**Background**

We service wind turbine blades and want to smooth eroded leading edges without sending people up on ropes. We need a battery-powered repair crawler that a heavy-lift drone sets on a parked blade. It then travels along the leading edge and sands it. We will build about twelve a year for our own crews. This is a premium product, because a lost day on site costs more than a better component. A run this small still can't pay for large tooling.

**Goals**

- Sand the nose and both flanks, at least 60 mm back from the edge.
- Sand the outer 500 mm of the blade too. It is too slender to carry the machine, and its edge may curve down by 70 mm.
- Travel at 5 m/min, and sand for 30 minutes on one charge.
- Let a crew change the battery without tools.
- Allow other tool modules of up to 7 kg to take the sander's place.
- Let the operator see the edge and the finish.

**Constraints**

- Mass ready to fly: 30 kg. The drone lifts 40 kg at most.
- The drone's 8 mm rope ends in a 30 mm steel ball. It must couple and release without hands, and loss of power must never release it.
- The blade is parked with its leading edge up, falling up to 5° toward the tip. Sections are 18% thick with chords up to 1.3 m. The nose radius runs from 16 to 45 mm.
- Work goes on in wind of 10 m/s, showers, salt air and sanding dust.
- Landings on level ground count as 3 g at 40 kg.
- The supply is 24 V.
- A button on the machine and a radio must each stop all drives, through two channels. With the main battery dead, the machine must still be recoverable.
- It travels in a van bay 2.3 m long and 0.9 m wide.

The designer's answer:

**What the tip and the drone ask for**

Two demands pull against each other. The tool must work 500 mm beyond the last edge that can carry weight, yet the machine must stay light and balanced on a rope. I measure x rearward from the front legs and z up from the side frames' lower edge. The blade's edge then lies at z = 10.

The main load cases are:
- hanging: 40 kg, or 392 N on the rope
- landing: 40 × 9.81 × 3 = 1,177 N on four feet
- wind: about 61 Pa × 1.3 × 0.5 m² = 40 N from the side.

**A wheel ahead of the chassis**

A sander between the supports would balance better, but it can't pass the last support. I put the wheel on a boom ahead of the chassis. With the boom level, its axis is 371 mm ahead of the front legs and 601 mm ahead of the front support.

The battery goes to the far end, at x = 1228. The centre of mass is then estimated at x = 493, and the rope's seat stands at 500. With the 3.3 kg pack at mid-chassis, the centre would move forward by 3.3 × 638 / 34.7 = 61 mm. It would then lie over the front support, and the rear one could unload.

**Standing on a round edge**

The front support is a toothed track with V-cleats, and the rear one is a waisted roller. Both have a 120° groove, which centres the machine. Two rollers would be simpler, but the front one would put about 260 N on one spot of a pitted edge. The track's run of 205 mm, with a cleat every 30 mm, spreads that over six or seven cleats.

Track and roller each have a 60 W gearmotor and a 16:48 belt. At 120°/s the track runs 320 / 3 = 107 mm/s, or 6.4 m/min. The rated 6 Nm gives 118 N at the track and 110 N at the roller. The slope takes 340 × sin 5° = 30 N, and the brush, at its rated torque, 5 Nm / 0.081 m = 62 N.

Grip is the real limit. The groove raises the contact force to 340 / cos 30° = 393 N, so the drives need a friction coefficient of 0.23.

For landing, foam pads on the legs, acetal ramps and acetal guides lead the blade into the groove. The guides stand 2.5 mm and the ramps 4 mm higher than the running V, so they don't drag in work.

**Holding on from 41 to 234 mm of thickness**

Two arms press on the flanks 386 mm below the edge. Half the blade's thickness there varies from about 21 to 117 mm. Spring arms alone would have to flex by 96 mm. At the rate I want, 2.67 N/mm, that adds 256 N on a thick section.

So a self-locking actuator places each arm, and a short spring of 14 mm stroke does the pressing. At mid stroke it is squeezed by 28 mm and gives 28 × 2.67 = 75 N. Over the 511 mm to the pivot this is 38 Nm. The actuator gives 1,000 N × 50 mm = 50 Nm at peak and is rated at 45.

Each arm's two wheels ride on a rocker, so both bear on any flank. The wind's 40 N, taken 0.2 m above the edge, makes 8 Nm. The springs resist (93 − 56) × 0.386 = 14 Nm before one reaches its stop.

**Brush and boom**

A sanding belt would need a shaped shoe for each nose. A brush of abrasive strips folds round the edge instead. The strips reach 160 mm from the axis and the edge passes at 81 mm, so they sand 79 mm back. Their notch suits slim sections, and thicker ones take strips with a wider notch. At 1.3 m of chord the blade is about 72 mm to a side where the discs' rims pass, and the rims stand 84 mm out.

The wheel needs 5 Nm at 900 rpm, which is 471 W. A 600 W motor drives it through a 16:64 belt.

One lead-screw actuator tilts the boom from −20 to +25°. With all 7.6 kg of carrier and module counted at the wheel's axis, the moment is 35 Nm. The actuator's lever is shortest at the bottom, 81 mm, and 500 N there still gives 40 Nm. A geared motor on the pivot would need a brake as well, while the screw holds by itself.

A landing asks more of the screw than lifting does: with the boom level, 3 × 35 Nm / 0.11 m, or about 950 N. The actuator is therefore rated for 1 kN at rest. It may be slower for that, or heavier than the 0.63 kg counted for it. While the rope's ball is seated, the controller keeps the tool raised 13°, which leaves 3 × 34 Nm / 0.127 m, or about 800 N.

The module hangs by one rod in hooks on the carrier, leans on another, and is then fixed by four M8 screws.

**A hook that needs no power**

The rope runs down a V into a 12 mm slot, and the ball pulls up into a 20 mm seat. A loaded rope therefore stays in without the latch. On a slack rope, a spring-closed pawl keeps it there. The servo can only push the pawl open. The plate's edges along the rope's way are rounded to 4 mm.

**Legs that meet the ground**

The front pair takes 58% of a landing, or 343 N a foot. With the knees set widest, the foot's outer edge stands about 0.27 m outside the frame, which makes 92 Nm. Side frames of 3 mm sheet can't take that, so a tie 12 mm thick joins each pair of legs. If only one pair meets the ground, each leg brings 158 Nm. A bar 15 mm deep would then reach 158,000 / 441 mm³ = 358 MPa and bend, against a yield of 276 MPa for 6061-T6. The tie's bar is 20 mm deep with 4 mm holes at mid-height: 158,000 / 794 mm³ = 199 MPa.

The shoulders, which join the legs to frame and tie, are 12 mm thick. At 24 mm wide they would reach 378 MPa at their screw holes. They are 36 mm wide, which leaves 29.4 mm there: 158,000 / 706 mm³ = 224 MPa.

On two diagonal feet the front one takes about 58% of the load, and its leg brings 2 × 343 N × 0.27 m = 185 Nm. That makes 233 MPa in the tie and 262 MPa in the shoulders, which is too close to yield while the centre of mass is an estimate.

**Making twelve a year**

- A welded frame would warp and need machining afterwards. Folded 5052 sheet and laser-cut 6061 plate need only programs and drilling jigs. Dowels locate the members that carry bearings.
- Sprockets, roller cores, battery frames and the electronics tub are sintered in PA12, which gives hollow shapes without tools.
- Drive shafts are turned in 316 stainless and ground.
- Only the roller's rubber tread needs a mould, a small two-part one.

**Power, stop and leads**

The pack holds 500 Wh at 24 V. Sanding draws 34 A, so it lasts 500 / 816 = 0.61 h. The pack slides out sideways after one knurled screw.

Two contactors in series cut all seven drives. Button and radio each have a contact in both coil circuits. A 12 Wh reserve can still lift the tool, open the arms and release the hook.

This recovery feed bypasses the contactors, so it runs through two relays in series on the control board. Each relay's coil lies behind one contact of the button and one of the radio, so either of them cuts the feed through two channels. The board tries each relay alone first, to find a welded one. A recovery therefore needs the stop radio's link.

The electronics hang under an aluminium lid, which sheds their heat. One loom and two power leads run along the far sill to a junction box under the deck. From there a 14 mm cable feeds the tool. Cameras watch the edge, the finish and the hook.

**Assembly and service**

Track, roller and carrier are built as units and set on the far side frame, and the near frame closes them in. Housing, deck, legs and arms follow, then the tool, and the battery last. To change the brush, the pulley's bolt is undone and a 12 mm tie drawn out sideways. The brush then drops out whole.

**Check against the brief**

- Flanks, 60 mm: met where the strips' notch fits the section, 79 mm with the boom level. Thicker sections need other strips. At 1.3 m of chord these have less than 10 mm of width left beside the blade, so that is to be tested.
- Outer 500 mm: met for reach. With the wheel 70 mm down, it still reaches about 595 mm. Near the very tip the blade becomes narrower than the notch, so its flanks there need strips with a narrower one, to be tested.
- Speed: met, 6.4 m/min.
- Thirty minutes: 37 by calculation, to be tested with an aged pack.
- Battery without tools: met.
- Modules of 7 kg: met for lift torque, if their centre lies no further out than the wheel's axis: 7 × 9.81 × 0.468 = 32 Nm of the screw's 40. The carrier, close to the pivot, adds little.
- Operator's view: to be tested in dust.
- Mass: 30 kg missed. The estimate is 34.7 kg, which is inside the drone's 40. I see no cheap way to save 4.7 kg, so the buyer must say whether 34.7 kg is acceptable.
- Rope: the loaded ball holds without power. Coupling and release without hands are to be tested.
- Slope and wind: to be tested. A wet blade may not give the friction of 0.23. If the drives slip, the brush's torque must be limited.
- Blade range: the rims clear at 1.3 m of chord. At 45 mm nose radius the blade bears on the cleats' outer corners, so wear is to be tested.
- Weather: to be tested. The wheel motor is only IP54, and must give way to a sealed one if dust or salt gets in.
- Landing: missed on two feet. The tie holds by calculation, and the lift screw by its rating at rest. The shoulders come within about 5% of yield on diagonal feet, and must be made thicker. The bending of upper and lower legs, the knees' brackets and bolts, and the pull on the legs' screws must still be worked out for the same load. A drop test must then confirm the whole.
- 24 V: met.
- Two-channel stop and recovery: provided. During recovery, too, button and radio each open two relays in series. All of it is to be tested, above all that stop.
- Van: met, 2.03 m long with the tool at its longest and 0.75 m wide with the arms closed.

One more weak spot is the boom. It is estimated to sway at about 12 Hz, and the brush turns at 15 Hz. It passes through that mode at every start and stop, and the controller lets it settle at no speed within 120 rpm of 720. An error of a quarter in that estimate would put the mode at working speed, so it must be measured before release.

**Legs still to be worked out**

The model that follows doesn't contain the thicker shoulders, or whatever strengthening legs and screws need for a landing on two feet. This holds up its release, and must be settled before it lands under a drone. The stop during recovery must be tested before anyone works near it.

design.py (build123d, millimetres) builds the pieces and their assembly, and ends with product, the parts list, where each made piece names the folder of its shop programs. Part 1 of 4:

FILE: design.py
"""A crawler that sands the leading edge of a wind turbine blade.

Chassis frame: x rearward from the front legs, y across (near side -y), z up from the side frames' lower edge.
Tool frame: the same axes, with the origin on the lift pivot and the boom level.
"""
import math
from collections import defaultdict
from contextlib import contextmanager

from build123d import *


# ---------------------------------------------------------------- sizes
CLEAR = {3: 3.4, 4: 4.5, 5: 5.5, 6: 6.6, 8: 9}                      # ISO 273 clearance holes
PITCH = {3: 0.5, 4: 0.7, 5: 0.8, 6: 1, 8: 1.25, 12: 1.75, 20: 1.5, 24: 1.5}
CLINCH_HOLE = {4: 5.4, 5: 6.4, 6: 8.7}
PILOT = 3.3                                                         # for 4.2 tapping screws in nylon
COVER, THIN, SHEET, PLATE, SLAB = 1.5, 2, 3, 8, 10                  # stock thicknesses
TIE_D, WASHER, SHIM = 10, 1.6, 1                                    # slotted shims of 0 to 2 tension the track
SEAT = 0.01                                                         # bearings sit at M7 or, where they float, at H7; and at k6 or, on a shaft that slides in, at g6
PRINT_PLAY = 0.3
PLAY = 0.2                                                          # a side, where a piece slides into a fork of coated sheet; the screws then draw the sheet in
DOWEL_D, DOWEL_IN, DOWEL_STEP = 4, 7.5, 7.5                         # ISO 2338: how deep it is pressed in, and how far from its screw
DOWEL_TIGHT, DOWEL_SLIP = DOWEL_D - SEAT, DOWEL_D + 0.1
DOWEL_SLOT, DOWEL_FLOAT = DOWEL_D + 0.2, 1                          # a laser-cut slot for a dowel: its width, and the error that it takes up along its length

# Chassis
HEIGHT_ABOVE_FLOOR = 790
HALF = 110
INNER = HALF - SHEET
TOP = 220
NOSE_TOP, TAIL, TAIL_FLOOR = 203, 1345, 90
FLANGE, FLANGE_Y = 24, 94
TOP_FLANGE_FROM, LOW_FLANGE = 268, (110, 1130)
SILL, LINTEL = 30, 182                                              # the long openings
HIGH_SCREW, LOW_SCREW = 197, 17
CROSS_RODS = (515, 675, 843)
EDGE_Z, EDGE_R = 10, 16                                             # the blade's leading edge and its radius
GROOVE = 120                                                        # the V of track and roller
GROOVE_Z = EDGE_Z + EDGE_R / math.sin(math.radians(GROOVE / 2)) - EDGE_R
GROOVE_SLOPE = math.tan(math.radians(90 - GROOVE / 2))
RAMP_FROM, RAMP_SCREWS, GUIDE_SCREWS = 22, ((38, 32), (64, 32)), ((64, LOW_SCREW), (78, LOW_SCREW))     # the landing funnel
FUNNEL_HALF, GUIDE_RELIEF, RAMP_RELIEF = 44, 2.5, 4                 # its V stands back from that of track and roller, so that they alone carry the robot on a blunt edge too
GUIDE_HOLE = 4.1                                                    # close on its M4 screws, which so set the track guide's tip

# Drives
TRACK_X, TRACK_SPAN, TRACK_Z = 230, 205, 76
SPROCKET_R, SPROCKET_TEETH, TRACK_W, TRACK_BACK, CLEATS = 50, 32, 40, 2.5, 24    # T10 belt, 730 long
ROLLER_X, ROLLER_R, ROLLER_HALF, TREAD = 1060, 50, 55, 5
ROLLER_Z = GROOVE_Z + ROLLER_R
BLOCK_Y, BLOCK_T, BLOCK_REACH, BLOCK_L, BLOCK_SCREW, BLOCK_DOWEL = 65, 14, 30, 42, 25, 14
BLOCK_IN, BLOCK_OUT = BLOCK_Y - BLOCK_T / 2, BLOCK_Y + BLOCK_T / 2
ROD_D, ROD_L = 12, TRACK_SPAN - 2 * (BLOCK_REACH + SLAB) - SHIM
HANGERS = (TRACK_X + BLOCK_REACH + SHIM + SLAB / 2, TRACK_X + TRACK_SPAN - BLOCK_REACH - SLAB / 2)
PORTAL_X = ROLLER_X - BLOCK_REACH - SLAB / 2
DRIVE_SHAFT_D, DRIVE_SHAFT_END, RING_OUT = 15, 96, BLOCK_IN + 9
AXLE_FLOAT = 0.5                                                    # at each outer ring, for the scatter of the printed hubs
TRACK_TOOTH, TRACK_PITCH = 2.5, 10
MOTOR_UP, MOTOR_AHEAD, MOTOR_Y = 100, 83, BLOCK_OUT - SLAB          # 425 belt on 16 and 48 teeth
MOTOR_EDGE, MOTOR_SLIDE = MOTOR_AHEAD - BLOCK_REACH - SLAB, 6       # the bracket slides up its slots to tension the belt
MOTOR_SCREW, MOTOR_PCD, MOTOR_L, MOTOR_SHAFT_D = 12, 35, 150, 10
PULLEY_W, BELT_W, DRIVE_PULLEY_Y = 20, 15, 76
MOTOR_TEETH, DRIVE_TEETH, WHEEL_TEETH = 16, 48, 64                  # HTD 5M

# Legs
LEG_SPAN, SPLAY, LEG_L, LEG_TOP, LEG_END, LEG_DEEP, PAD_T = 1180, 20, 290, 78, 58, 22, 25
SHOULDER_W, SHOULDER_T, SHOULDER_TOP, SHOULDER_L = 36, 12, 43, 87
SHOULDER_SCREWS, HIP_SCREWS, LEG_TIE_T = (14, 34), (-27, -66), 12
ROLL_PIN_D, ROLL_PIN_L, HIP_PINS = 5, 12, (-14, -79)                # ISO 8752; they take the leg's fore-and-aft moment without play
EAR_PIN, EAR_Z, EAR_H = 25, sum(SHOULDER_SCREWS) / 2, 16
KNEE_W, KNEE_AT, KNEE_IN, KNEE_SCREWS = 50, 305, 23, (-248, -276)
KNEE_SET, KNEE_SWING, LOCK_R = 5, 10, 32                            # the lower leg stands 15 to 35 degrees from upright
SHIN_W, SHIN_L, FOOT_END, FOOT_SCREWS = KNEE_W + 2 * (PLAY + THIN), 255, 287, ((-12, -238), (12, -238))

# Clamps (the near one; y and z in the chassis frame)
CLAMP_X, EAR_GAP = LEG_SPAN / 2, 62
ARM_PIVOT, RAM_TOP, RAM_PIN = (-148, 135), (-203, 168), (-164, -140)
ARM_W, ARM_BACK, ARM_DEEP, ARM_END, ARM_SWING = 56, -124, 52, -460, (-1.5, 45)
ARM_INSIDE = ARM_W - 2 * THIN
ARM_CORE = ARM_INSIDE - 2 * PLAY                                    # the width of what lies across the channel
HUB_D, HUB_SCREW, ARM_SHAFT_HOLE = 46, 18.5, 12.1
HUB_FLANGE, HUB_WAIST = 12, 30
RAM_L, EYE_W, PIN_D, SPIGOT_D = math.dist(RAM_TOP, RAM_PIN), 20, 10, 14
ROCKER_Z, ROCKER_D, ROCKER_L, ROCKER_PIN, ROCKER_SWING = -376, 20, 46, 6, 20     # shares the load between the two rollers on any flank
PRESS_R, PRESS_W, PRESS_CORE = 42, 24, 26
FLANK, FLANK_Z, FLANK_SLOPE = 23, -340, 1 / 15                      # half the blade's thickness at the upper roller
FORK_W, FORK_H, FORK_SHANK, FORK_BACK, STROKE = 18, 32, 24, 81, 14
GIVE = STROKE / 2                                                   # closed on the blade, the spring is at mid stroke and presses with 75 N; 56 and 93 N at the ends
GUIDE_L, GUIDE_H, GUIDE_BOLT, POCKET = 56, 44, (14, 16), 27
GUIDE_BODY, GUIDE_BOSS, FORK_PLAY, FORK_GUIDE_SCREWS = 30, 26, 0.2, (-32, 32)    # stem and shank are guided 81 apart, and the rollers stand 63 beyond
SPRING_D, SPRING_WIRE, SPRING_COILS, SPRING_FREE, SPRING_FITTED = 20, 2, 9, 62, POCKET + GIVE
MAGNET_D, MAGNET_T, MAGNET_AT, READER = 6, 2, FORK_BACK - 6, (10.5, 19, 30)      # the spring's travel is read across a gap of 3.5, and at mid stroke the magnet faces the sensor's middle

# Deck and hook
DECK_Y, DECK_TOP, DECK_FROM, DECK_TO = 67, 300, 90, 578
DECK_SCREW_Z, COVER_SCREWS, LIFT_SCREWS, DECK_FEET = 278, (102, 195, 290, 388), (483, 555), (385, 475, 560)
LIFT_FROM, LIFT_TO, ROPE_X, ROPE_SLOT = 410, 575, 500, 12           # over the centre of mass with the tool raised
BALL_D, BALL_SEAT, CATCH_MOUTH, ROPE_EDGE = 30, 20, 116, 4          # for a rope of 8 with a steel ball; every edge that the rope meets is rounded
CUP_R, CHUTE_HALF, CHUTE_WALL, CHUTE_LUG = BALL_D / 2 + 1, 62, 2, 4
CHUTE_SCREWS = [(x, side * y) for x, y in ((504, 27), (545, 58)) for side in (-1, 1)]
SERVO_AT, SERVO_SCREWS = (476, 30), [(x, y) for x in (-34.5, 14.5) for y in (-5, 5)]
HORN_REST, HORN_SWING, HORN_TOP = -40, 60, 9.5
LATCH_AT, LATCH_R, LATCH_T, LATCH_LIFT, LATCH_SWING = (540, 40), 51.5, 4, 0.8, 32
LATCH_PEG, LATCH_STOP, LATCH_TAIL = (45, 205), (24, 200), (18, 90)  # radius and angle from the latch's pivot
LATCH_SPRING_D, LATCH_WIRE, LATCH_COILS, LATCH_FREE, LATCH_FITTED = 7, 0.8, 24, 31, 42
SWITCH_D, SWITCH_PITCH, SWITCH_L, SWITCH_GAP = 8, 1, 30, 1          # screwed to this gap and locked; they are assured to 2.4
LATCH_SWITCH, FLAG_EDGE, SWITCH_BOSS = (20, 135), 138, 10           # the latch's flag uncovers its switch before the rope can pass

# Tool (x and z in the tool frame, but PIVOT and LIFT_TAIL in the chassis frame)
PIVOT, PIVOT_D, TILT, LIFT_RANGE = (97, 97), 16, 13, (-20, 25)
LIFT_TAIL, LIFT_EYE, LIFT_PIN_D = (340, 230), (-123, 100), 12
CHEEK_Y, HEAD_Y, BOOM_T = 88, 99, 2.5
CHEEK_OUT = CHEEK_Y + PLATE
BOOM_Y, NOSE_Y = CHEEK_OUT + PLAY, HEAD_Y + SHEET + PLAY            # inner faces
CARRIER_ROD, TOOL_SCREWS = (-83, 226), ((-74, -1), (-108, 204))
HANG_ROD, REST_ROD = (-162, 258), (-123, 24)                        # the module hangs by one and leans on the other before its screws go in
BOOM_RODS = (HANG_ROD, (-257, 127), REST_ROD)
# The boom's top is cross-braced, and two more braces close a triangle under it, so that it neither sways nor twists
TRUSS_SCREWS, BRACE_BAR, BRACE_PAD = (-300, -188), 6, (10, 18)
FRONT_BRACE, REAR_BRACE, CARRIER_BRACE = ((-296, 235), (-200, 55)), ((-188, 235), (-188, 58)), ((-48, -11), (-18, -11))     # from screw to screw
WHEEL, WHEEL_MOTOR, IDLER, DRIVER = (-468, -6), (-473, 128), (-514, 72), (-345, 152)
WHEEL_R, DISC_R, DISC_T, DISC_FLAT, DISC_DISH, WHEEL_HALF = 160, 152, 1.2, 100, 24, 60      # the discs flare to 168 between their rims
CORE_R, STRIP_SEAT, STRIPS, DISC_SCREW, WHEEL_SHAFT_D = 48, 41, 18, 33, 20
STRIP_WEB, STRIP_T = 3, 16
DROP_ANGLE, WHEEL_TIE_D, SHOULDER_D = 240, 12, 26                   # with the tie drawn out, the whole brush drops out this way
SLEEVE_FLATS, SLEEVE_HALF, JAW_L, TIE_PILOT = 19, 90, 4, 14
HEAVY_WASHER = 4                                                    # DIN 6340: it spans the bore of 20 without coning
HOUSING_SCREW, HOUSING_ANGLES, HOUSING_BOSS, HOUSING_T, HOUSING_H = 68, (70, 190, 310), 52, 6, 14
HOUSING_OUT = HEAD_Y - HOUSING_T + HOUSING_H
RING_IN = HOUSING_OUT - 12
WHEEL_PULLEY_Y, IDLER_R, IDLER_TRAVEL = 134, 20, 14
BRIDGE_X, BRIDGE_L, BOOM_BRIDGE_Z, HEAD_BRIDGE_Z = -450, 84, 246, 213
BRIDGE_SCREW, BRIDGE_DOWEL, POST_X, POST_Y = 30, 20, 24, 66
GUARD_R, GUARD_SCREWS = 165, ((WHEEL[0], -30), (WHEEL[0], 30))
NOSE_TIP, NOSE_ROOF, NOSE_T = -735, 183, 2
NOSE_SCREWS, ROOF_SCREWS, SHELF_SCREWS = ((-538, 143), (-548, 116)), ((-660, 170), (-575, 170)), ((-670, 67), (-634, 67))
SHELF_TOP, SHELF_X, FINISH_CAMERA = 81, -653, (-156, 42)
SHELF_UNITS = {"Camera": -646, "Range finder": -672}                # one behind the other, over the edge
RESISTOR_AT, USB_AT, USB_H = (-421, 161), (-354, 152), 18           # inside the near and the far head plate
USB_PORTS = {"Camera": (-12, 10), "Range finder": (-12, -10), "finish camera": (12, -10), "computer": (12, 10)}

# Rear housing
BAY_X, BAY_Z, BAY_W, BAY_H, BAY_T = 1240, 144.5, 205, 105, 18
PACK_X, PACK_Z, PACK_W, PACK_H, PACK_Y = 1228, 142, 140, 76, (-112, 95)
SOCKET_X = PACK_X + 25                                              # off centre, so that the pack seats only the right way up
BAY_SCREWS, FLOOR_SCREWS, KNOB = ((1146, 104), (1146, 190), (1320, 190)), (1175, 1315), (1276, -68)
RAIL_SCREW = (PACK_W / 2 - 5.5, 55)
LID_FROM, LID_SCREWS = 1005, (1020, 1180, 1330)
BOX_FROM, BOX_TO, BOX_HALF, BOX_FLOOR, BOX_WALL, GASKET = 1040, 1335, 82, 183, 2, 2
SPONGE = 3                                                          # squeezed by a third, down to solid stops
BOX_SCREWS = [(x, y) for x in (BOX_FROM + 7, (BOX_FROM + BOX_TO) / 2, BOX_TO - 7) for y in (7 - BOX_HALF, BOX_HALF - 7)]
BOARD_AT, BOARD_L, BOARD_W, BOARD_T, BOARD_DROP, STANDOFF_D = (1250, 14), 156, 104, 1.6, 6, 5.4
BOARD_HOLES = [(x, y) for x in (-73, 0, 73) for y in (-47, 47)]
COMPUTER_AT, COMPUTER_HOLES = (1127, 38), ((-39, -24.5), (19, -24.5), (-39, 24.5), (19, 24.5))
RADIOS, UNIT_SCREW = {"Video radio": (1125, -14, 0), "Stop radio": (1062, 40, 90)}, 14   # x, y and turn
STOP_AT, STOP_HALF, STOP_SCREW = (1050, -20), 34, 22
SOCKETS = {"loom": (1122, -56, "M27"), "stop": (1156, -58, "M12"), "rear": (1160, -30, "M12"), "cameras": (1186, -52, "M12"), "sensors": (1212, -58, "M12"), "reserve": (1240, -48, "M12"),
           "aerial": (1266, -50, "TNC"), "supply": (1300, -56, "M23")}
MOUNT = {"M12": 12, "TNC": 12, "M23": 20, "M27": 25}                # the sockets' panel threads
RESERVE_AT, RESERVE_SCREWS, RESERVE_LEAD = (25, 140), (-32, 32), 12 # inside the back wall (y, z)
MAST, STUB = (1240, -68), (1232, -40)
# The fuses and contactors stand in the open air inside the far side frame (x, z)
FUSE, MINUS_BAR, CONTACTORS, BRANCH_FUSES, FEED_GLAND = (1188, 75), (1188, 53), ((1113, 127), (1113, 165)), ((1136, 65), (1064, 174)), (1066, 134)
SENSORS, SENSOR_SCREW, PROBE_X = (150, 1035), 18, 985
BEAM_D, BEAM_Z = 8, -26                                             # the touchdown sensors' beam passes 6 under the roller's rim
LOOM_D, POWER_D, LOOM_CLIPS, CLIP_H, CLIP_STEP = 13, 5, (600, 740, 880), 15, 14
LOOM_Y = INNER - CLIP_H
POST_CLIP, DECK_CLIP, CLIP_RISE = (541, 72), (428, 242), 135        # they keep the loom and the power leads on the far wall, beside the track (x, z)
TIE_MOUNTS = ((340, LOW_SCREW), (CROSS_RODS[0], LOW_SCREW), (655, 33), (CROSS_RODS[2], LOW_SCREW))      # in the near side frame

X, Y, Z = Vector(1, 0, 0), Vector(0, 1, 0), Vector(0, 0, 1)
UP = (Align.CENTER, Align.CENTER, Align.MIN)
CUT = Mode.SUBTRACT


# ---------------------------------------------------------------- features
def polar(r, angle, about=(0, 0)):
    return about[0] + r * math.cos(math.radians(angle)), about[1] + r * math.sin(math.radians(angle))


def both(points):
    """One half of an outline, and its mirror image in x."""
    return [*points, *[(-p[0], *p[1:]) for p in reversed(points) if p[0]]]


def outline(points, radius=0):
    """A closed outline; a third number is that corner's radius."""
    with BuildSketch() as sketch:
        Polygon(*[p[:2] for p in points], align=None)
        for p in points:
            if r := p[2] if len(p) > 2 else radius:
                fillet(sketch.vertices().sort_by_distance((*p[:2], 0))[0], r)
    return sketch.sketch


def frame_of(x0, x1, y0, y1, radius=0):
    return outline([(x0, y0), (x1, y0), (x1, y1), (x0, y1)], radius)


def slot(centre, travel, width, angle=0):
    with BuildSketch() as sketch:
        with Locations(centre):
            SlotCenterToCenter(travel, width, rotation=angle)
    return sketch.sketch


def slab(sketch, thickness, start=0, on=Plane.XY, mode=Mode.ADD):
    extrude(on.offset(start) * sketch, thickness, dir=on.z_dir, mode=mode)


def window(sketch, on=Plane.XY):
    slab(sketch, 600, -300, on, CUT)


def turned(profile, mode=Mode.ADD):
    """Revolves (radius, z) points about z."""
    revolve(Plane.XZ * outline(profile), Axis.Z, mode=mode)


def rod(d, z0, z1, at=((0, 0),), mode=Mode.ADD):
    with Locations(*[(x, y, z0) for x, y in at]):
        Cylinder(d / 2, z1 - z0, align=UP, mode=mode)


def holes(d, points):
    """Through holes along z."""
    rod(d, -300, 400, points, CUT)


def drill(d, depth, points, way, mode=CUT):
    with Locations(*[Plane(p, z_dir=way).location for p in points]):
        Cylinder(d / 2, depth, align=UP, mode=mode)


def blind(d, depth, core, floor, points, way):
    """A hole of d in a drilled one that ends in the drill's point."""
    drill(d, depth, points, way)
    drill(core, floor, points, way)
    with Locations(*[Plane(p, z_dir=way).offset(floor).location for p in points]):
        Cone(core / 2, 0, 0.3 * core, align=UP, mode=CUT)


def tap(d, depth, points, way):
    """Blind tapped holes, drilled three pitches deeper than the thread."""
    blind(d, depth, d - PITCH[d], depth + 3 * PITCH[d], points, way)


def dowel_holes(points, way):
    blind(DOWEL_TIGHT, DOWEL_IN + 0.5, DOWEL_D - 0.2, DOWEL_IN + 1, points, way)


def arc_slot(radius, start, sweep, width):
    with BuildSketch() as sketch:
        with BuildLine():
            CenterArc((0, 0), radius, start, sweep)
        trace(line_width=width)
        with Locations(polar(radius, start), polar(radius, start + sweep)):
            Circle(width / 2)
    return sketch.sketch


def fold(a, b, t, z0, up, shape, on=Plane.XY):
    """A square bend of inside radius t on the edge a-b of a web that lies left of it, from z0 to z0 + t.
    shape: the flange's depth, or its outline as (along the edge, from the web's outer face)."""
    start, end = (on.from_local_coords((*p, z0 + (2 * t if up > 0 else -t))) for p in (a, b))
    along, rise, length = (end - start).normalized(), on.z_dir * up, (end - start).length
    out = along.cross(on.z_dir)
    with BuildSketch() as bend:
        Circle(2 * t)
        Circle(t, mode=CUT)
        Rectangle(2 * t, 2 * t, align=(Align.MIN, Align.MAX), mode=Mode.INTERSECT)
    extrude(Plane(start, x_dir=out, z_dir=out.cross(rise)) * bend.sketch, length, dir=along)
    if not isinstance(shape, list):
        shape = [(0, 2 * t), (length, 2 * t), (length, shape, t), (0, shape, t)]
    extrude(Plane(start + out * t - rise * 2 * t, x_dir=along, z_dir=along.cross(rise)) * outline(shape), t, dir=out)


def keyway(bore, width, depth):
    window(frame_of(0, bore / 2 + depth, -width / 2, width / 2))


def keyseat(shaft, width, depth, length, z):
    with BuildSketch() as seat:
        with Locations((0, z)):
            SlotOverall(length, width, rotation=90)
    slab(seat.sketch, 2 * depth, shaft / 2 - depth, Plane.YZ, CUT)


def bar_profile(d, z0, z1, lead=0.5):
    r = d / 2
    return [(0, z0), (r - lead, z0), (r, z0 + lead), (r, z1 - lead), (r - lead, z1), (0, z1)]


def sleeve(d, bore, length, low=None, high=None):
    """With a lead-in at both mouths. low, high: (diameter, length) of a step at that end."""
    def end(step):
        r, long = (step[0] / 2, step[1]) if step else (d / 2, 0)
        return [(bore / 2, 0.5), (bore / 2 + 0.5, 0), (r - 0.3, 0), (r, 0.3), *([(r, long), (d / 2, long)] if step else [])]
    with BuildPart() as part:
        turned(end(low) + [(r, length - z) for r, z in reversed(end(high))])
    return part.part


def tie_rod(d, length, thread, lead=0.5):
    """Tapped at both ends; its origin is the middle."""
    with BuildPart() as part:
        turned(bar_profile(d, -length / 2, length / 2, lead))
        for end in (-1, 1):
            tap(thread, 2 * thread + 6, [(0, 0, end * length / 2)], -Z * end)
    return part.part


# ---------------------------------------------------------------- chassis
def side_frame(near):
    """Drawn as seen from the near side: x, height, and the thickness toward the viewer."""
    low, high, (a, b) = 2 * SHEET, TOP - 2 * SHEET, LOW_FLANGE
    with BuildPart() as part:
        slab(outline([(-36, 0, 3), (a - 4, 0), (a - 4, low + 4, 1.5), (a, low + 4, 1.5), (a, low), (b, low), (b, low + 4, 1.5), (b + 4, low + 4, 1.5),
                      (b + 4, 0), (LEG_SPAN + 36, 0, 3), (LEG_SPAN + 36, TAIL_FLOOR, 5), (TAIL, TAIL_FLOOR, 3), (TAIL, high), (TOP_FLANGE_FROM, high),
                      (TOP_FLANGE_FROM - 13, NOSE_TOP, 5), (45, NOSE_TOP, 8), (45, 100, 10), (-10, 72, 20), (-36, 52, 10)]), SHEET)
        window(outline([(160, SILL), (535, SILL), (535, LINTEL), (75, LINTEL), (75, 138), (160, 132)], 8))
        window(outline([(662, SILL), (710, SILL), (692, LINTEL), (662, LINTEL)], 5))
        window(outline([(724, SILL - 6), (1012, SILL - 6), (1012, LINTEL), (706, LINTEL)], 8))
        window(frame_of(CLAMP_X - EAR_GAP / 2 - SLAB - 1, CLAMP_X + EAR_GAP / 2 + SLAB + 1, 112, 189, 1.5))
        if near:
            window(frame_of(1153, 1337, 99, 184, 6))
            holes(CLEAR[4], TIE_MOUNTS)
        else:
            holes(24, [(SOCKET_X, PACK_Z)])                         # battery socket
            holes(CLEAR[4], [POST_CLIP, *[(SOCKET_X + dx, PACK_Z) for dx in (-22, 22)]])
            holes(86, [(ROLLER_X, ROLLER_Z)])                       # the rear pulley and belt come out here
            holes(CLEAR[3], POWER_SCREWS)
            holes(16.3, [FEED_GLAND])
            window(outline([(40, 16), (142, 16), (142, 70), (72, 70), (40, 50)], 8))     # lightening holes
            for x0, x1 in ((1158, 1216), (1290, 1335)):
                window(frame_of(x0, x1, 106, 180, 8))
        # A reamed hole and an upright slot locate each cross member. The track rods space the front hanger, so the frame sets only its height
        holes(CLEAR[5], [(x, z) for x, z in FRAME_SCREWS if x != HANGERS[0]])
        for x, (lower, upper) in FRAME_DOWELS.items():
            holes(DOWEL_SLIP, [(x, lower)])
            window(slot((x, upper), DOWEL_FLOAT, DOWEL_SLOT, 90))
        for z, width in ((LOW_SCREW, CLEAR[5]), (PORTAL_DOWELS[0], DOWEL_SLOT), (HIGH_SCREW, CLEAR[5])):
            window(slot((HANGERS[0], z), DOWEL_FLOAT, width))
        holes(ROLL_PIN_D, [(x + dx, EAR_Z) for x in (0, LEG_SPAN) for dx in (-EAR_PIN, EAR_PIN)])
        holes(CLEAR[6], [(x, z) for x in (0, LEG_SPAN) for z in SHOULDER_SCREWS])
        holes(CLEAR[8], [PIVOT])
        holes(CLEAR[4], BAY_SCREWS)
        fold((TAIL, high), (TOP_FLANGE_FROM, high), SHEET, 0, -1, FLANGE)
        fold((a, low), (b, low), SHEET, 0, -1, FLANGE)
        drill(CLINCH_HOLE[5], SHEET, [(x, TOP, FLANGE_Y - INNER) for x in DECK_FEET + LID_SCREWS], -Y)
        if near:
            drill(CLINCH_HOLE[4], SHEET, [(x, 0, FLANGE_Y - INNER) for x in SILL_NUTS], Y)
        else:
            drill(CLEAR[4], SHEET, [(x, 0, LOOM_Y - INNER) for x in LOOM_CLIPS], Y)
            mirror(about=Plane.XY, mode=Mode.REPLACE)
    return part.part


BULKHEADS = [CLAMP_X + side * (EAR_GAP + SLAB) / 2 for side in (-1, 1)]
BULKHEAD_LOW = 95
FRAME_SCREWS = [*[(x, z) for x in (*HANGERS, PORTAL_X) for z in (LOW_SCREW, HIGH_SCREW)],
                *[(x, z) for x in BULKHEADS for z in (BULKHEAD_LOW, HIGH_SCREW)], *[(x, HIGH_SCREW) for x in CROSS_RODS]]
PORTAL_DOWELS, BULKHEAD_DOWELS = (LOW_SCREW + DOWEL_STEP, HIGH_SCREW - DOWEL_STEP), (BULKHEAD_LOW + DOWEL_STEP, HIGH_SCREW + DOWEL_STEP)
FRAME_DOWELS = {HANGERS[1]: PORTAL_DOWELS, PORTAL_X: PORTAL_DOWELS, **dict.fromkeys(BULKHEADS, BULKHEAD_DOWELS)}
POWER_SCREWS = [(x + dx, z) for x, z in (FUSE, MINUS_BAR, *CONTACTORS, *BRANCH_FUSES) for dx in (-UNIT_SCREW, UNIT_SCREW)]
SILL_NUTS = [*[x + dx for x in SENSORS for dx in (-SENSOR_SCREW, SENSOR_SCREW)], PROBE_X]


def make_side_frame_near():
    return side_frame(True)


def make_side_frame_far():
    return side_frame(False)


def make_cross_rod():
    return tie_rod(TIE_D, 2 * INNER, 5)


def portal(shaft_z, arch, block_hole, guides=()):
    """A cross member that straddles a drive and carries its bearing blocks and motor."""
    foot, wing = LOW_SCREW - 8, HIGH_SCREW + 9
    with BuildPart() as part:
        slab(outline(both([(BLOCK_IN - 1, arch, 8), (BLOCK_IN - 1, foot, 3), (INNER, foot), (INNER, foot + 20), (BLOCK_OUT + 2, foot + 20, 5), (BLOCK_OUT + 2, wing - 21, 5),
                           (INNER, wing - 21), (INNER, wing), (BLOCK_IN, wing, 5), (BLOCK_IN - 25, arch + 18, 10)])), SLAB, -SLAB / 2)
        for dz in (-MOTOR_SCREW, MOTOR_SCREW):
            window(slot((MOTOR_Y + SLAB / 2, shaft_z + MOTOR_UP + dz), MOTOR_SLIDE, CLEAR[5], 90))
        for side in (-1, 1):
            holes(block_hole, [(side * BLOCK_Y, shaft_z + dz) for dz in (-BLOCK_SCREW, BLOCK_SCREW)])
            holes(DOWEL_SLIP, [(side * BLOCK_Y, shaft_z + dz) for dz in (-BLOCK_DOWEL, BLOCK_DOWEL)])
            tap(5, 14, [(side * INNER, z, 0) for z in (LOW_SCREW, HIGH_SCREW)], -X * side)
            dowel_holes([(side * INNER, z, 0) for z in PORTAL_DOWELS], -X * side)
            for y, z in guides:
                holes(4, [(side * y, z)])
    return part.part


def make_track_hanger():
    return portal(TRACK_Z, 158, CLEAR[5], GUIDE_SCREWS)


def make_roller_hanger():
    return portal(ROLLER_Z, 152, 5)


def make_clamp_bulkhead():
    """Its ears reach through both side frames and carry the clamp arms and their actuators."""
    foot, wing = BULKHEAD_LOW - 9, HIGH_SCREW + 12
    with BuildPart() as part:
        slab(outline(both([(55, 165, 10), (84, 125, 10), (84, foot, 3), (INNER, foot), (INNER, 118), (160, 118, 10), (216, 158, 10), (216, 184, 10),
                           (INNER, 184), (INNER, wing), (84, wing, 3), (70, 187, 10)])), SLAB, -SLAB / 2)
        for side in (-1, 1):
            window(outline([(side * y, z) for y, z in ((108, 129), (134, 129), (134, 153), (160, 153), (168, 142), (187, 155), (187, 175), (108, 175))], 5))
            holes(20, [(side * 87, 163)])                           # lightening hole
            holes(ARM_SHAFT_HOLE, [(side * ARM_PIVOT[0], ARM_PIVOT[1])])
            holes(SPIGOT_D, [(side * RAM_TOP[0], RAM_TOP[1])])
            tap(5, 14, [(side * INNER, z, 0) for z in (BULKHEAD_LOW, HIGH_SCREW)], -X * side)
            dowel_holes([(side * INNER, z, 0) for z in BULKHEAD_DOWELS], -X * side)
    return part.part


# ---------------------------------------------------------------- drives
def make_bearing_block():
    """Seat H7 for a 6002 bearing, whose outer ring floats in it."""
    tall = BLOCK_SCREW + 8
    with BuildPart() as part:
        slab(frame_of(-BLOCK_REACH, BLOCK_L - BLOCK_REACH, -tall, tall, 2), BLOCK_T)
        rod(42, 0, BLOCK_T)
        fillet([e for e in part.edges().filter_by(Axis.Z) if abs(e.center().X - BLOCK_L + BLOCK_REACH) < 0.01 and abs(e.center().Y) < 20], 3.5)
        rod(32 + SEAT, BLOCK_T - 9 - AXLE_FLOAT, BLOCK_T, mode=CUT)
        holes(24, [(0, 0)])
        chamfer(part.faces().sort_by(Axis.Z)[-1].inner_wires()[0].edges(), 0.5)
        drill(CLEAR[5], BLOCK_L, [(-BLOCK_REACH, y, BLOCK_T / 2) for y in (-BLOCK_SCREW, BLOCK_SCREW)], X)
        dowel_holes([(-BLOCK_REACH, y, BLOCK_T / 2) for y in (-BLOCK_DOWEL, BLOCK_DOWEL)], X)
    return part.part


def make_shim():
    """With two screws out, it slides in behind an idler block, which stays on its dowels."""
    half, tall = BLOCK_T / 2, BLOCK_SCREW + 8
    with BuildPart() as part:
        slab(outline([(-half, -tall), (half, -tall), (half, -6), (half + 10, -6), (half + 10, 6), (half, 6), (half, tall), (-half, tall)], 1), SHIM, -SHIM / 2)
        for side in (-1, 1):
            holes(CLEAR[5], [(0, side * BLOCK_SCREW)])
            window(slot((-half, side * BLOCK_DOWEL), BLOCK_T, CLEAR[4]))
    return part.part


def groove(y, relief):
    """A point of the landing funnel, which carries the track's V on outward, higher by its relief."""
    return y, GROOVE_Z + relief - y * GROOVE_SLOPE


def make_track_guide():
    """Lies beside the track and slides the blade's edge over its cleats into the V."""
    y, z = groove(FUNNEL_HALF, GUIDE_RELIEF)
    with BuildPart() as part:
        slab(outline([(*groove(RAMP_FROM, GUIDE_RELIEF), 1), (y, z, 4), (y + 8, z, 4), (85, 9, 4), (85, 25, 3), (45, 25, 10), (RAMP_FROM, 10, 4)]), PLATE, -PLATE / 2)
        holes(GUIDE_HOLE, GUIDE_SCREWS)
    return part.part


def make_track_rod():
    return tie_rod(ROD_D, ROD_L, 5)


def make_drive_shaft():
    with BuildPart() as part:
        turned(bar_profile(DRIVE_SHAFT_D + SEAT, 0.5 - RING_OUT, DRIVE_SHAFT_END - 0.5))
        keyseat(DRIVE_SHAFT_D, 5, 3, 40, 0)                         # DIN 6885 keys
        keyseat(DRIVE_SHAFT_D, 5, 3, 14, DRIVE_PULLEY_Y + PULLEY_W / 2 - 1)
        tap(6, 16, [(0, 0, DRIVE_SHAFT_END - 0.5)], -Z)
        tap(6, 16, [(0, 0, 0.5 - RING_OUT)], Z)
    return part.part


def make_idler_shaft():
    with BuildPart() as part:
        turned(bar_profile(DRIVE_SHAFT_D + SEAT, 0.5 - RING_OUT, RING_OUT - 0.5))
        keyseat(DRIVE_SHAFT_D, 5, 3, 40, 0)
        for end in (-1, 1):
            tap(6, 16, [(0, 0, end * (RING_OUT - 0.5))], -Z * end)
    return part.part


def make_hub_spacer():
    return sleeve(20, 15.2, BLOCK_IN - ROLLER_HALF)


def make_pulley_spacer():
    return sleeve(20, 15.2, DRIVE_PULLEY_Y - RING_OUT)


def toothed(radius, teeth, deep, mouth, root):
    pitch = 360 / teeth
    half = [math.degrees(w / 2 / radius) for w in (mouth, root)]
    return outline([polar(r, k * pitch + a) for k in range(teeth) for r, a in ((radius, -half[0]), (radius - deep, -half[1]), (radius - deep, half[1]), (radius, half[0]))])


def make_sprocket():
    half = TRACK_W / 2 + 1
    with BuildPart() as part:
        slab(toothed(SPROCKET_R, SPROCKET_TEETH, TRACK_TOOTH + 0.1, 5.6, 3.8), 2 * half, -half)
        for side in (-1, 1):
            turned([(14, side * half), (14, side * 14), (44, side * 6), (44, side * half)], CUT)     # the spokes taper
            turned([(44, side * half), (SPROCKET_R + 4, side * half), (SPROCKET_R + 4, side * (half + 2)), (44, side * (half + 2))])
        for k in range(10):
            window(outline([polar(r, 36 * k + a) for r, a in ((19, -11), (44, -14), (44, 14), (19, 11))], 2))
        rod(28, -ROLLER_HALF, ROLLER_HALF)
        holes(DRIVE_SHAFT_D + PRINT_PLAY, [(0, 0)])
        keyway(DRIVE_SHAFT_D, 5.2, 2.5)
    return part.part


def make_track_cheek():
    """Rides between two track rods and carries the slide shoe."""
    with BuildPart() as part:
        Box(ROD_L - 0.4, 2 * BLOCK_SCREW - 6, ROD_D - 2)
        drill(ROD_D + 0.4, ROD_L, [(-ROD_L / 2, y, 0) for y in (-BLOCK_SCREW, BLOCK_SCREW)], X)
        holes(CLEAR[6], [(0, 0)])
        for side in (-1, 1):                                        # hollow from behind
            slab(frame_of(side * 12, side * (ROD_L / 2 - 3), -15, 15, 3), 7.5, 1 - ROD_D / 2, mode=CUT)
    return part.part


def make_slide_shoe():
    """Backs the tips of the teeth on the track's lower run."""
    half, sole = BLOCK_Y - ROD_D / 2 + 1, TRACK_TOOTH - SPROCKET_R + 0.2
    with BuildPart() as part:
        slab(outline(both([(12, 12, 5), (12, -28, 10), (52, sole + 8, 3), (52, sole + 2, 1), (40, sole, 20)])), TRACK_W, -TRACK_W / 2)
        window(outline([(-28, sole + 5), (28, sole + 5), (0, -27)], 2))
        rod(20, -half, half)
        for side in (-1, 1):
            drill(7, 14, [(0, 0, side * half)], -Z * side)
    return part.part


def make_motor_bracket():
    with BuildPart() as part:
        slab(outline([(MOTOR_EDGE, -20), (MOTOR_EDGE, 20), (20, 23, 10), (-23, 23, 10), (-23, -23, 10), (20, -23, 10)]), SLAB)
        holes(25.3, [(0, 0)])
        holes(CLEAR[4], [polar(MOTOR_PCD / 2, 45 + 90 * k) for k in range(4)])
        tap(5, 14, [(MOTOR_EDGE, y, SLAB / 2) for y in (-MOTOR_SCREW, MOTOR_SCREW)], -X)
    return part.part


def cone_r(z):
    return ROLLER_R + z * GROOVE_SLOPE


def make_roller_core():
    """Half of the waisted rear roller."""
    with BuildPart() as part:
        turned([(0, 0), (cone_r(0) - TREAD, 0), (cone_r(ROLLER_HALF) - TREAD, ROLLER_HALF), (cone_r(ROLLER_HALF) - TREAD - 3, ROLLER_HALF),
                (cone_r(4) - TREAD - 3, 4), (14, 4), (14, ROLLER_HALF), (0, ROLLER_HALF)])
        rib = outline([(13, 3), (cone_r(3) - TREAD - 2, 3), (cone_r(ROLLER_HALF - 5) - TREAD - 2, ROLLER_HALF - 5), (13, ROLLER_HALF - 5)])
        for k in range(6):
            slab(rib, 2.5, -1.25, Plane.XZ.rotated((0, 0, 30 + 60 * k)))
        holes(DRIVE_SHAFT_D + PRINT_PLAY, [(0, 0)])
        keyway(DRIVE_SHAFT_D, 5.2, 2.5)
    return part.part


def make_roller_tread():
    with BuildPart() as part:
        turned([(cone_r(0) - TREAD, 0), (cone_r(0), 0), (cone_r(ROLLER_HALF), ROLLER_HALF), (cone_r(ROLLER_HALF) - TREAD, ROLLER_HALF)])
    return part.part


# ---------------------------------------------------------------- legs (x along the robot, y up the leg, z outward)
def make_shoulder():
    """Joins the upright side frame to the splayed leg, and is pinned to both."""
    down, inward = Vector(polar(1, -90 - SPLAY)), Vector(polar(1, -SPLAY))
    on_leg = lambda along, deep: tuple(down * along + inward * deep)[:2]
    knuckle = lambda deep: (deep, -deep * math.tan(math.radians(SPLAY / 2)))
    back = SHEET + SHOULDER_T
    with BuildPart() as part:
        slab(outline([(SHEET, SHOULDER_TOP, 1), (*knuckle(SHEET), 0), (*on_leg(SHOULDER_L, SHEET), 1), (*on_leg(SHOULDER_L, back), 3), (*knuckle(back), 10), (back, SHOULDER_TOP, 1)]), SHOULDER_W, -SHOULDER_W / 2)
        reach = EAR_PIN + EAR_H / 2
        slab(outline([(SHEET, EAR_Z - EAR_H / 2), (ROLL_PIN_L, EAR_Z - EAR_H / 2, 1), (ROLL_PIN_L, EAR_Z + EAR_H / 2, 1), (SHEET, EAR_Z + EAR_H / 2)]), 2 * reach, -reach)
        drill(ROLL_PIN_D, SHOULDER_T, [(SHEET, EAR_Z, end * EAR_PIN) for end in (-1, 1)], X)
        drill(ROLL_PIN_D, SHOULDER_T + 1, [(*on_leg(-y, SHEET), 0) for y in HIP_PINS], inward)
        drill(CLEAR[6], SHOULDER_T, [(SHEET, z, 0) for z in SHOULDER_SCREWS], X)
        drill(6, SHOULDER_T, [(*on_leg(-y, SHEET), 0) for y in HIP_SCREWS], inward)
    return part.part


def make_leg_tie():
    """Arches over the blade and takes the moments of two opposite legs off the side frames."""
    end, foot = INNER - SHOULDER_T, SHOULDER_SCREWS[0] - 8
    with BuildPart() as part:
        slab(outline(both([(end - 34, SHOULDER_TOP - 21, 10), (end - 20, foot, 4), (end, foot), (end, SHOULDER_TOP - 1)])), LEG_TIE_T, -LEG_TIE_T / 2)
        for side in (-1, 1):
            tap(6, 13, [(side * end, z, 0) for z in SHOULDER_SCREWS], -X * side)
            holes(4, [(side * y, z) for y, z in RAMP_SCREWS])
    return part.part


def make_landing_ramp():
    """Takes the blade's edge from the leg pad to the track's width, and leans on the shoulder as it does."""
    back, low = INNER - SHOULDER_T - PRINT_PLAY, -86
    knuckle = -(SHEET + SHOULDER_T) * math.tan(math.radians(SPLAY / 2))
    heel = back + (knuckle - low) * math.tan(math.radians(SPLAY))
    with BuildPart() as part:
        slab(outline([(*groove(RAMP_FROM, RAMP_RELIEF), 1), (*groove(FUNNEL_HALF, RAMP_RELIEF), 20), (113, -93, 3), (heel, low, 3), (back, knuckle, 0), (back, 39, 3), (28, 39, 5), (RAMP_FROM, 26, 5)]), PLATE, -PLATE / 2)
        window(outline([(FUNNEL_HALF, 20, 4), (FUNNEL_HALF, 8, 6), (101, -61, 2), (106, -60, 2), (85, -3, 10), (85, 20, 4)]))
        holes(CLEAR[4], RAMP_SCREWS)
    return part.part


def upper_leg(hand):
    top, end = LEG_TOP / 2 - 2 * SHEET, LEG_END / 2 - 2 * SHEET
    corners = [(-top, -2), (-end, -LEG_L), (end, -LEG_L), (top, -2)]
    with BuildPart() as part:
        slab(outline(corners), SHEET, -SHEET)
        fold(*corners[:2], SHEET, -SHEET, -1, LEG_DEEP)
        fold(*corners[2:], SHEET, -SHEET, -1, LEG_DEEP)
        window(frame_of(SHOULDER_W / 2, SHOULDER_W / 2 + 8, -52, -8, 3))      # beside the shoulder
        holes(CLEAR[6], [(0, y) for y in HIP_SCREWS + KNEE_SCREWS])
        holes(ROLL_PIN_D, [(0, y) for y in HIP_PINS])
        if hand < 0:
            mirror(about=Plane.YZ, mode=Mode.REPLACE)
    return part.part


def make_upper_leg_right():
    return upper_leg(1)


def make_upper_leg_left():
    return upper_leg(-1)


def make_leg_pad():
    """Keeps the leg off the blade while landing."""
    with BuildPart() as part:
        slab(outline(both([(23, -SHOULDER_L - 5), (19, -228)]), 6), PAD_T)
    return part.part


LOCK = (-KNEE_AT - LOCK_R * math.cos(math.radians(KNEE_SET)), -KNEE_IN + LOCK_R * math.sin(math.radians(KNEE_SET)))


def make_knee_bracket():
    """Draws its z = 0 on the upper leg's inner face."""
    half, y0, y1 = KNEE_W / 2 - 2 * SHEET, KNEE_SCREWS[0] + 14, -LEG_L
    web = y0 - y1
    cheek = [(0, 2 * SHEET), (web + 60, 2 * SHEET, 8), (web + 60, 30, 10), (web - 10, 33, 20), (0, 20, 3)]
    with BuildPart() as part:
        slab(frame_of(-half, half, y1, y0), SHEET, -SHEET)
        fold((-half, y0), (-half, y1), SHEET, -SHEET, -1, cheek)
        fold((half, y1), (half, y0), SHEET, -SHEET, -1, [(web - s, *rest) for s, *rest in cheek])
        holes(CLINCH_HOLE[6], [(0, y) for y in KNEE_SCREWS])
        drill(8.3, KNEE_W, [(-KNEE_W / 2, y, z + SHEET) for y, z in ((-KNEE_AT, -KNEE_IN), LOCK)], X)
    return part.part


def make_knee_sleeve():
    return sleeve(14, 8.4, KNEE_W - 2 * SHEET)


def lower_leg(hand):
    """Its origin is the knee's axis. An arc slot in each flange ends the swing."""
    half, y0, z0 = SHIN_W / 2 - 2 * THIN, -10, KNEE_IN - THIN
    length, depth, tab = SHIN_L + y0, 22, (-216, -170)
    head = [(-21, 2 * THIN, 8), (-21, 36, 10), (40, 36, 15), (75, depth, 20)]
    bend = depth - 2 * THIN
    notch = [(y0 - tab[1] - 3, depth, 1), (y0 - tab[1] - 3, bend - 2, 1), (y0 - tab[1], bend - 2, 1), (y0 - tab[1], bend),
             (y0 - tab[0], bend), (y0 - tab[0], bend - 2, 1), (y0 - tab[0] + 3, bend - 2, 1), (y0 - tab[0] + 3, depth, 1)]
    tail = [(length, depth, 3), (length, 2 * THIN)]
    with BuildPart() as part:
        slab(frame_of(-half, half, -SHIN_L, y0), THIN, z0)
        window(frame_of(-17, 17, -213, -105, 5))
        holes(CLEAR[6], [(0, -55), (0, -92)])
        holes(CLEAR[4], FOOT_SCREWS)
        fold((-half, y0), (-half, -SHIN_L), THIN, z0, -1, head + tail)
        fold((half, -SHIN_L), (half, y0), THIN, z0, -1, [(length - s, *rest) for s, *rest in head + notch + tail])
        wide = tab[1] - tab[0]
        fold((tab[0], KNEE_IN - bend), (tab[1], KNEE_IN - bend), THIN, SHIN_W / 2 - THIN, 1,
             [(0, 2 * THIN), (wide, 2 * THIN), (wide, 14, 6), (wide / 2, 42, 8), (0, 14, 6)], Plane.YZ)
        holes(6, [(SHIN_W / 2 + 22, sum(tab) / 2)])                 # takes a guide line
        drill(8.3, SHIN_W, [(-SHIN_W / 2, 0, 0)], X)
        window(arc_slot(LOCK_R, 180 - KNEE_SWING, 2 * KNEE_SWING, 8.3), Plane.YZ)
        if hand < 0:
            mirror(about=Plane.YZ, mode=Mode.REPLACE)
    return part.part


def make_lower_leg_right():
    return lower_leg(1)


def make_lower_leg_left():
    return lower_leg(-1)


def make_foot():
    face = KNEE_IN - THIN
    with BuildPart() as part:
        slab(frame_of(-31, 31, -FOOT_END, -SHIN_L, 6), 20, face - 17)
        window(frame_of(-24, 24, -FOOT_END + 9, -SHIN_L - 10, 3))
        slab(frame_of(-22, 22, -SHIN_L - 1, -226), 16, face - 16)
        drill(PILOT, 14, [(x, y, face) for x, y in FOOT_SCREWS], -Z)
    return part.part


# ---------------------------------------------------------------- clamps
def flank(z):
    return FLANK + (z - FLANK_Z) * FLANK_SLOPE


ROCKER_TILT = math.degrees(math.atan(FLANK_SLOPE))                  # it lies along the flank
ROCKER_Y = -flank(ROCKER_Z) - (PRESS_R + 0.05) * math.hypot(1, FLANK_SLOPE)
GUIDE_Y = ROCKER_Y - FORK_BACK - GIVE                               # the guide block's inner face
GUIDE_BOLTS = [(GUIDE_Y - GUIDE_BOLT[0], ROCKER_Z + dz) for dz in (-GUIDE_BOLT[1], GUIDE_BOLT[1])]
ARM_RODS = ((-154, -192), (-154, -232), (-154, ARM_END + 11))
READER_Y, READER_SCREWS = ARM_BACK - 2 * THIN - 0.2 - READER[1] / 2, (-9, 9)

def make_clamp_arm():
    """A channel, open outward, in which the actuator lies: x along the robot, y up, z outward from its back."""
    half, top = ARM_W / 2 - 2 * THIN, ARM_PIVOT[1] - 32
    length = top - ARM_END
    side = [(-60, 2 * THIN, 16), (length, 2 * THIN), (length, ARM_DEEP, 8), (top - RAM_PIN[1] - 20, ARM_DEEP, 30), (70, 40, 30), (-60, 44, 16)]
    across = lambda d, points: drill(d, ARM_W, [(-ARM_W / 2, z, ARM_BACK - y) for y, z in points], X)
    with BuildPart() as part:
        slab(frame_of(-half, half, ARM_END, top), THIN)
        window(frame_of(-FORK_SHANK / 2 - 1.5, FORK_SHANK / 2 + 1.5, ROCKER_Z - FORK_W / 2 - 1.5, ROCKER_Z + FORK_W / 2 + 1.5, 1.5))
        holes(CLEAR[4], [(0, ROCKER_Z + dz) for dz in FORK_GUIDE_SCREWS])
        holes(22, [(0, -280)])
        fold((-half, top), (-half, ARM_END), THIN, 0, 1, side)
        fold((half, ARM_END), (half, top), THIN, 0, 1, [(length - s, *rest) for s, *rest in side])
        for z in (-100, -10):                                       # lightening holes
            window(frame_of(z, z + 76, 13, 30, 8), Plane.YZ)
        window(frame_of(-8, 8, -222, -165, 6))
        across(22, [ARM_PIVOT])
        across(SPIGOT_D, [RAM_PIN])
        across(CLEAR[4], [(ARM_PIVOT[0], ARM_PIVOT[1] + dz) for dz in (-HUB_SCREW, HUB_SCREW)] + GUIDE_BOLTS)
        drill(CLEAR[4], THIN, [(ARM_INSIDE / 2, ROCKER_Z + dz, ARM_BACK - READER_Y) for dz in READER_SCREWS], X)
        across(CLEAR[5], ARM_RODS)
    return part.part


def make_arm_hub():
    """Seats M7 for two 6001 bearings."""
    half, r, seat = ARM_CORE / 2, HUB_D / 2, (28 - SEAT) / 2
    with BuildPart() as part:
        end = [(12, half - 8), (seat, half - 8), (seat, half - 0.5), (seat + 0.5, half), (r - 0.5, half), (r, half - 0.5), (r, half - HUB_FLANGE), (HUB_WAIST / 2, half - HUB_FLANGE)]
        turned(end + [(x, -z) for x, z in reversed(end)])
        holes(4, [(x, 0) for x in (-HUB_SCREW, HUB_SCREW)])
    return part.part


def make_arm_shaft():
    """It stands still in the inner rings, and slides in by hand."""
    return tie_rod(12 - SEAT, EAR_GAP + 2 * SLAB - 0.6, 6, 1)


def make_arm_sleeve():
    """Its barrel centres it in the hub until the shaft comes; its ends touch the inner rings only."""
    return sleeve(23, 12.2, ARM_CORE - 16, (17, 2), (17, 2))


def make_arm_shim():
    """Its rim pilots in the arm's flange."""
    return sleeve(21, 12.2, (EAR_GAP - ARM_CORE) / 2 - 0.1, (17, 1))


def make_arm_rod():
    return tie_rod(TIE_D, ARM_CORE, 5)


def pin_spacer(gap, wall):
    """Its spigot is bonded into the wall, so that the actuator's eye drops in between two fixed noses."""
    return sleeve(18, PIN_D + 0.1, wall + (gap - EYE_W) / 2 - 0.3, (SPIGOT_D - 0.05, wall))


def make_top_spacer():
    return pin_spacer(EAR_GAP, SLAB)


def make_rod_spacer():
    return pin_spacer(ARM_INSIDE, THIN)


def make_guide_block():
    """Guides the fork's stem and seats its spring; z points to the blade."""
    with BuildPart() as part:
        slab(frame_of(-ARM_CORE / 2, ARM_CORE / 2, -GUIDE_H / 2, GUIDE_H / 2, 2), GUIDE_BODY, -GUIDE_BODY)
        rod(GUIDE_BOSS, -GUIDE_L, -GUIDE_BODY)
        holes(10.1, [(0, 0)])
        rod(SPRING_D + 2, -POCKET, 0, mode=CUT)
        drill(CLEAR[4], ARM_CORE, [(-ARM_CORE / 2, y, -GUIDE_BOLT[0]) for y in (-GUIDE_BOLT[1], GUIDE_BOLT[1])], X)
    return part.part


def fork_window():
    """The shank's section and its play, with room for the cutter in each corner."""
    wide, tall, relief = FORK_SHANK + FORK_PLAY, FORK_W + FORK_PLAY, 2.5
    with BuildSketch() as sketch:
        Rectangle(wide, tall)
        with GridLocations(wide - 2 * relief, tall, 2, 2):
            Circle(relief)
    return sketch.sketch


def make_fork_guide():
    """Lies inside the arm's back and bears the fork's shank, close behind the rollers."""
    half, tall = ARM_INSIDE / 2 - READER[0] - PLAY, FORK_GUIDE_SCREWS[1] + 7
    with BuildPart() as part:
        slab(outline(both([(7, tall, 5), (half, 18, 5), (half, -18, 5), (7, -tall, 5)])), PLATE)
        window(fork_window())
        holes(4, [(0, y) for y in FORK_GUIDE_SCREWS])
    return part.part


def make_roller_fork():
    """Its origin is on the rocker's pin, which runs along y; x points away from the blade. Its throat ends the rocker's swing."""
    swing = math.radians(ROCKER_SWING)
    gap, tall, shank, throat = ROCKER_D / 2 + 0.3, FORK_H / 2, FORK_SHANK / 2, ROCKER_D / 2 / math.cos(swing) + FORK_W / 2 * math.tan(swing)
    half = [(throat, gap, 4.5), (-9, gap, 1), (-9, tall, 1), (20, tall, 5), (30, shank, 5), (FORK_BACK, shank, 1)]
    with BuildPart() as part:
        slab(outline(half + [(x, -y, r) for x, y, r in reversed(half)]), FORK_W, -FORK_W / 2)
        drill(ROCKER_PIN - SEAT, FORK_H, [(0, -tall, 0)], Y)
        tap(8, 16, [(FORK_BACK, 0, 0)], -X)
        blind(MAGNET_D + 0.1, MAGNET_T, MAGNET_D + 0.1, MAGNET_T, [(MAGNET_AT, shank, 0)], -Y)
    return part.part


def make_rocker():
    """Carries a roller on each end."""
    with BuildPart() as part:
        turned(bar_profile(ROCKER_D, -ROCKER_L / 2, ROCKER_L / 2))
        holes(6.8, [(0, 0)])
        for end in (-1, 1):
            drill(8, 16, [(0, 0, end * ROCKER_L / 2)], -Z * end)
        drill(ROCKER_PIN + 0.1, ROCKER_D, [(-ROCKER_D / 2, 0, 0)], X)
    return part.part


def make_clamp_spring():
    return ring(SPRING_D, SPRING_D - 2 * SPRING_WIRE, 0, SPRING_FITTED)


# ---------------------------------------------------------------- deck and hook
def deck_rail(near):
    foot, first = TOP + 2 * SHEET, DECK_FEET[0] - 15
    with BuildPart() as part:
        slab(outline([(DECK_FROM, 247, 3), (318, 247, 8), (326, 217, 8), (354, 217, 8), (first - 6, foot + 3, 2), (first, foot + 3, 1.5), (first, foot), (DECK_TO, foot), (DECK_TO, DECK_TOP, 22),
                      (533, DECK_TOP, 2), (533, 286, 2), (508, 286, 2), (508, DECK_TOP, 2), (DECK_FROM, DECK_TOP, 3)]), SHEET)
        holes(CLEAR[5], [(x, DECK_SCREW_Z) for x in COVER_SCREWS + LIFT_SCREWS])
        holes(CLEAR[6], [LIFT_TAIL])
        if not near:
            holes(CLEAR[4], [DECK_CLIP])
        fold((first, foot), (DECK_TO, foot), SHEET, 0, 1, HALF - DECK_Y - 3)
        drill(CLEAR[5], SHEET, [(x, TOP, FLANGE_Y - DECK_Y) for x in DECK_FEET], Y)
        if not near:
            mirror(about=Plane.XY, mode=Mode.REPLACE)
    return part.part


def make_deck_rail_near():
    return deck_rail(True)


def make_deck_rail_far():
    return deck_rail(False)


def channel(x0, x1, half, depth):
    """Thin sheet with its outer face on z = 0 and both long edges folded down."""
    web = half - 2 * COVER
    slab(frame_of(x0, x1, -web, web), COVER, -COVER)
    fold((x0, -web), (x1, -web), COVER, -COVER, -1, depth)
    fold((x1, web), (x0, web), COVER, -COVER, -1, depth)


JUNCTION_X, JUNCTION_SCREW, HOOK_CAMERA, CAMERA_SCREW = 235, 50, (384, -36), 9
HOOK_CAMERA_SCREWS = [(HOOK_CAMERA[0], HOOK_CAMERA[1] + dy) for dy in (-12.5, 12.5)]


def make_deck_cover():
    with BuildPart() as part:
        channel(DECK_FROM + 2, LIFT_FROM - 2, DECK_Y, 32)
        drill(CLINCH_HOLE[5], 2 * DECK_Y, [(x, -DECK_Y, DECK_SCREW_Z - DECK_TOP) for x in COVER_SCREWS], Y)
        holes(CLEAR[4], [(JUNCTION_X + dx, 0) for dx in (-JUNCTION_SCREW, JUNCTION_SCREW)])
        holes(17, [HOOK_CAMERA])
        holes(CLEAR[3], HOOK_CAMERA_SCREWS)
    return part.part


SPRING_POST = (LATCH_AT[0] - LATCH_FITTED - DOWEL_D, LATCH_AT[1] + LATCH_TAIL[0])
LIFT_UNDER = DECK_SCREW_Z - SLAB / 2
BALL_Z = LIFT_UNDER + ROPE_EDGE - math.sqrt((BALL_D / 2 + ROPE_EDGE) ** 2 - (BALL_SEAT / 2 + ROPE_EDGE) ** 2)     # the seated ball's centre
ROPE_SWITCH_X = ROPE_X - BALL_D / 2 - SWITCH_GAP


def rope_way():
    """The V, the slot and the round seat."""
    side = [(ROPE_X, ROPE_SLOT / 2), (ROPE_X + 20, ROPE_SLOT / 2, 10), (LIFT_TO, CATCH_MOUTH / 2)]
    with BuildSketch() as sketch:
        add(outline([(x, -y, *corner) for x, y, *corner in side] + side[::-1]))
        with Locations((ROPE_X, 0)):
            Circle(BALL_SEAT / 2)
        fillet(sketch.vertices().filter_by_position(Axis.X, ROPE_X + 1, ROPE_X + BALL_SEAT / 2), ROPE_EDGE + 1)
    return sketch.sketch


def make_lifting_plate(rounded=True):
    """The drone's rope runs down the V and the slot to the round seat. Its ball pulls up into that seat, so that a loaded rope stays without the latch."""
    x, y = SERVO_AT
    with BuildPart() as part:
        slab(frame_of(LIFT_FROM, LIFT_TO, -DECK_Y, DECK_Y), SLAB)
        window(rope_way())
        if rounded:
            fillet([e for e in part.edges().filter_by(Plane.XY) if e.center().X > LIFT_FROM + 1 and abs(e.center().Y) < CATCH_MOUTH / 2], ROPE_EDGE)
        window(frame_of(x - 30.5, x + 10.5, y - 10.5, y + 10.5, 1))
        window(outline([(420, -57), (473, -57), (473, 8), (434, 8), (434, 57), (420, 57)], 6))
        window(frame_of(LIFT_SCREWS[0] + 10, LIFT_SCREWS[1] - 22, -57, -40, 6))
        for side in (-1, 1):
            tap(5, 14, [(at, side * DECK_Y, SLAB / 2) for at in LIFT_SCREWS], -Y * side)
        holes(3, [(x + dx, y + dy) for dx, dy in SERVO_SCREWS])
        holes(4, CHUTE_SCREWS)
        holes(SWITCH_D, [polar(*LATCH_SWITCH, LATCH_AT)])
        holes(5, [LATCH_AT])
        holes(DOWEL_TIGHT, [SPRING_POST, polar(*LATCH_STOP, LATCH_AT)])
    return part.part
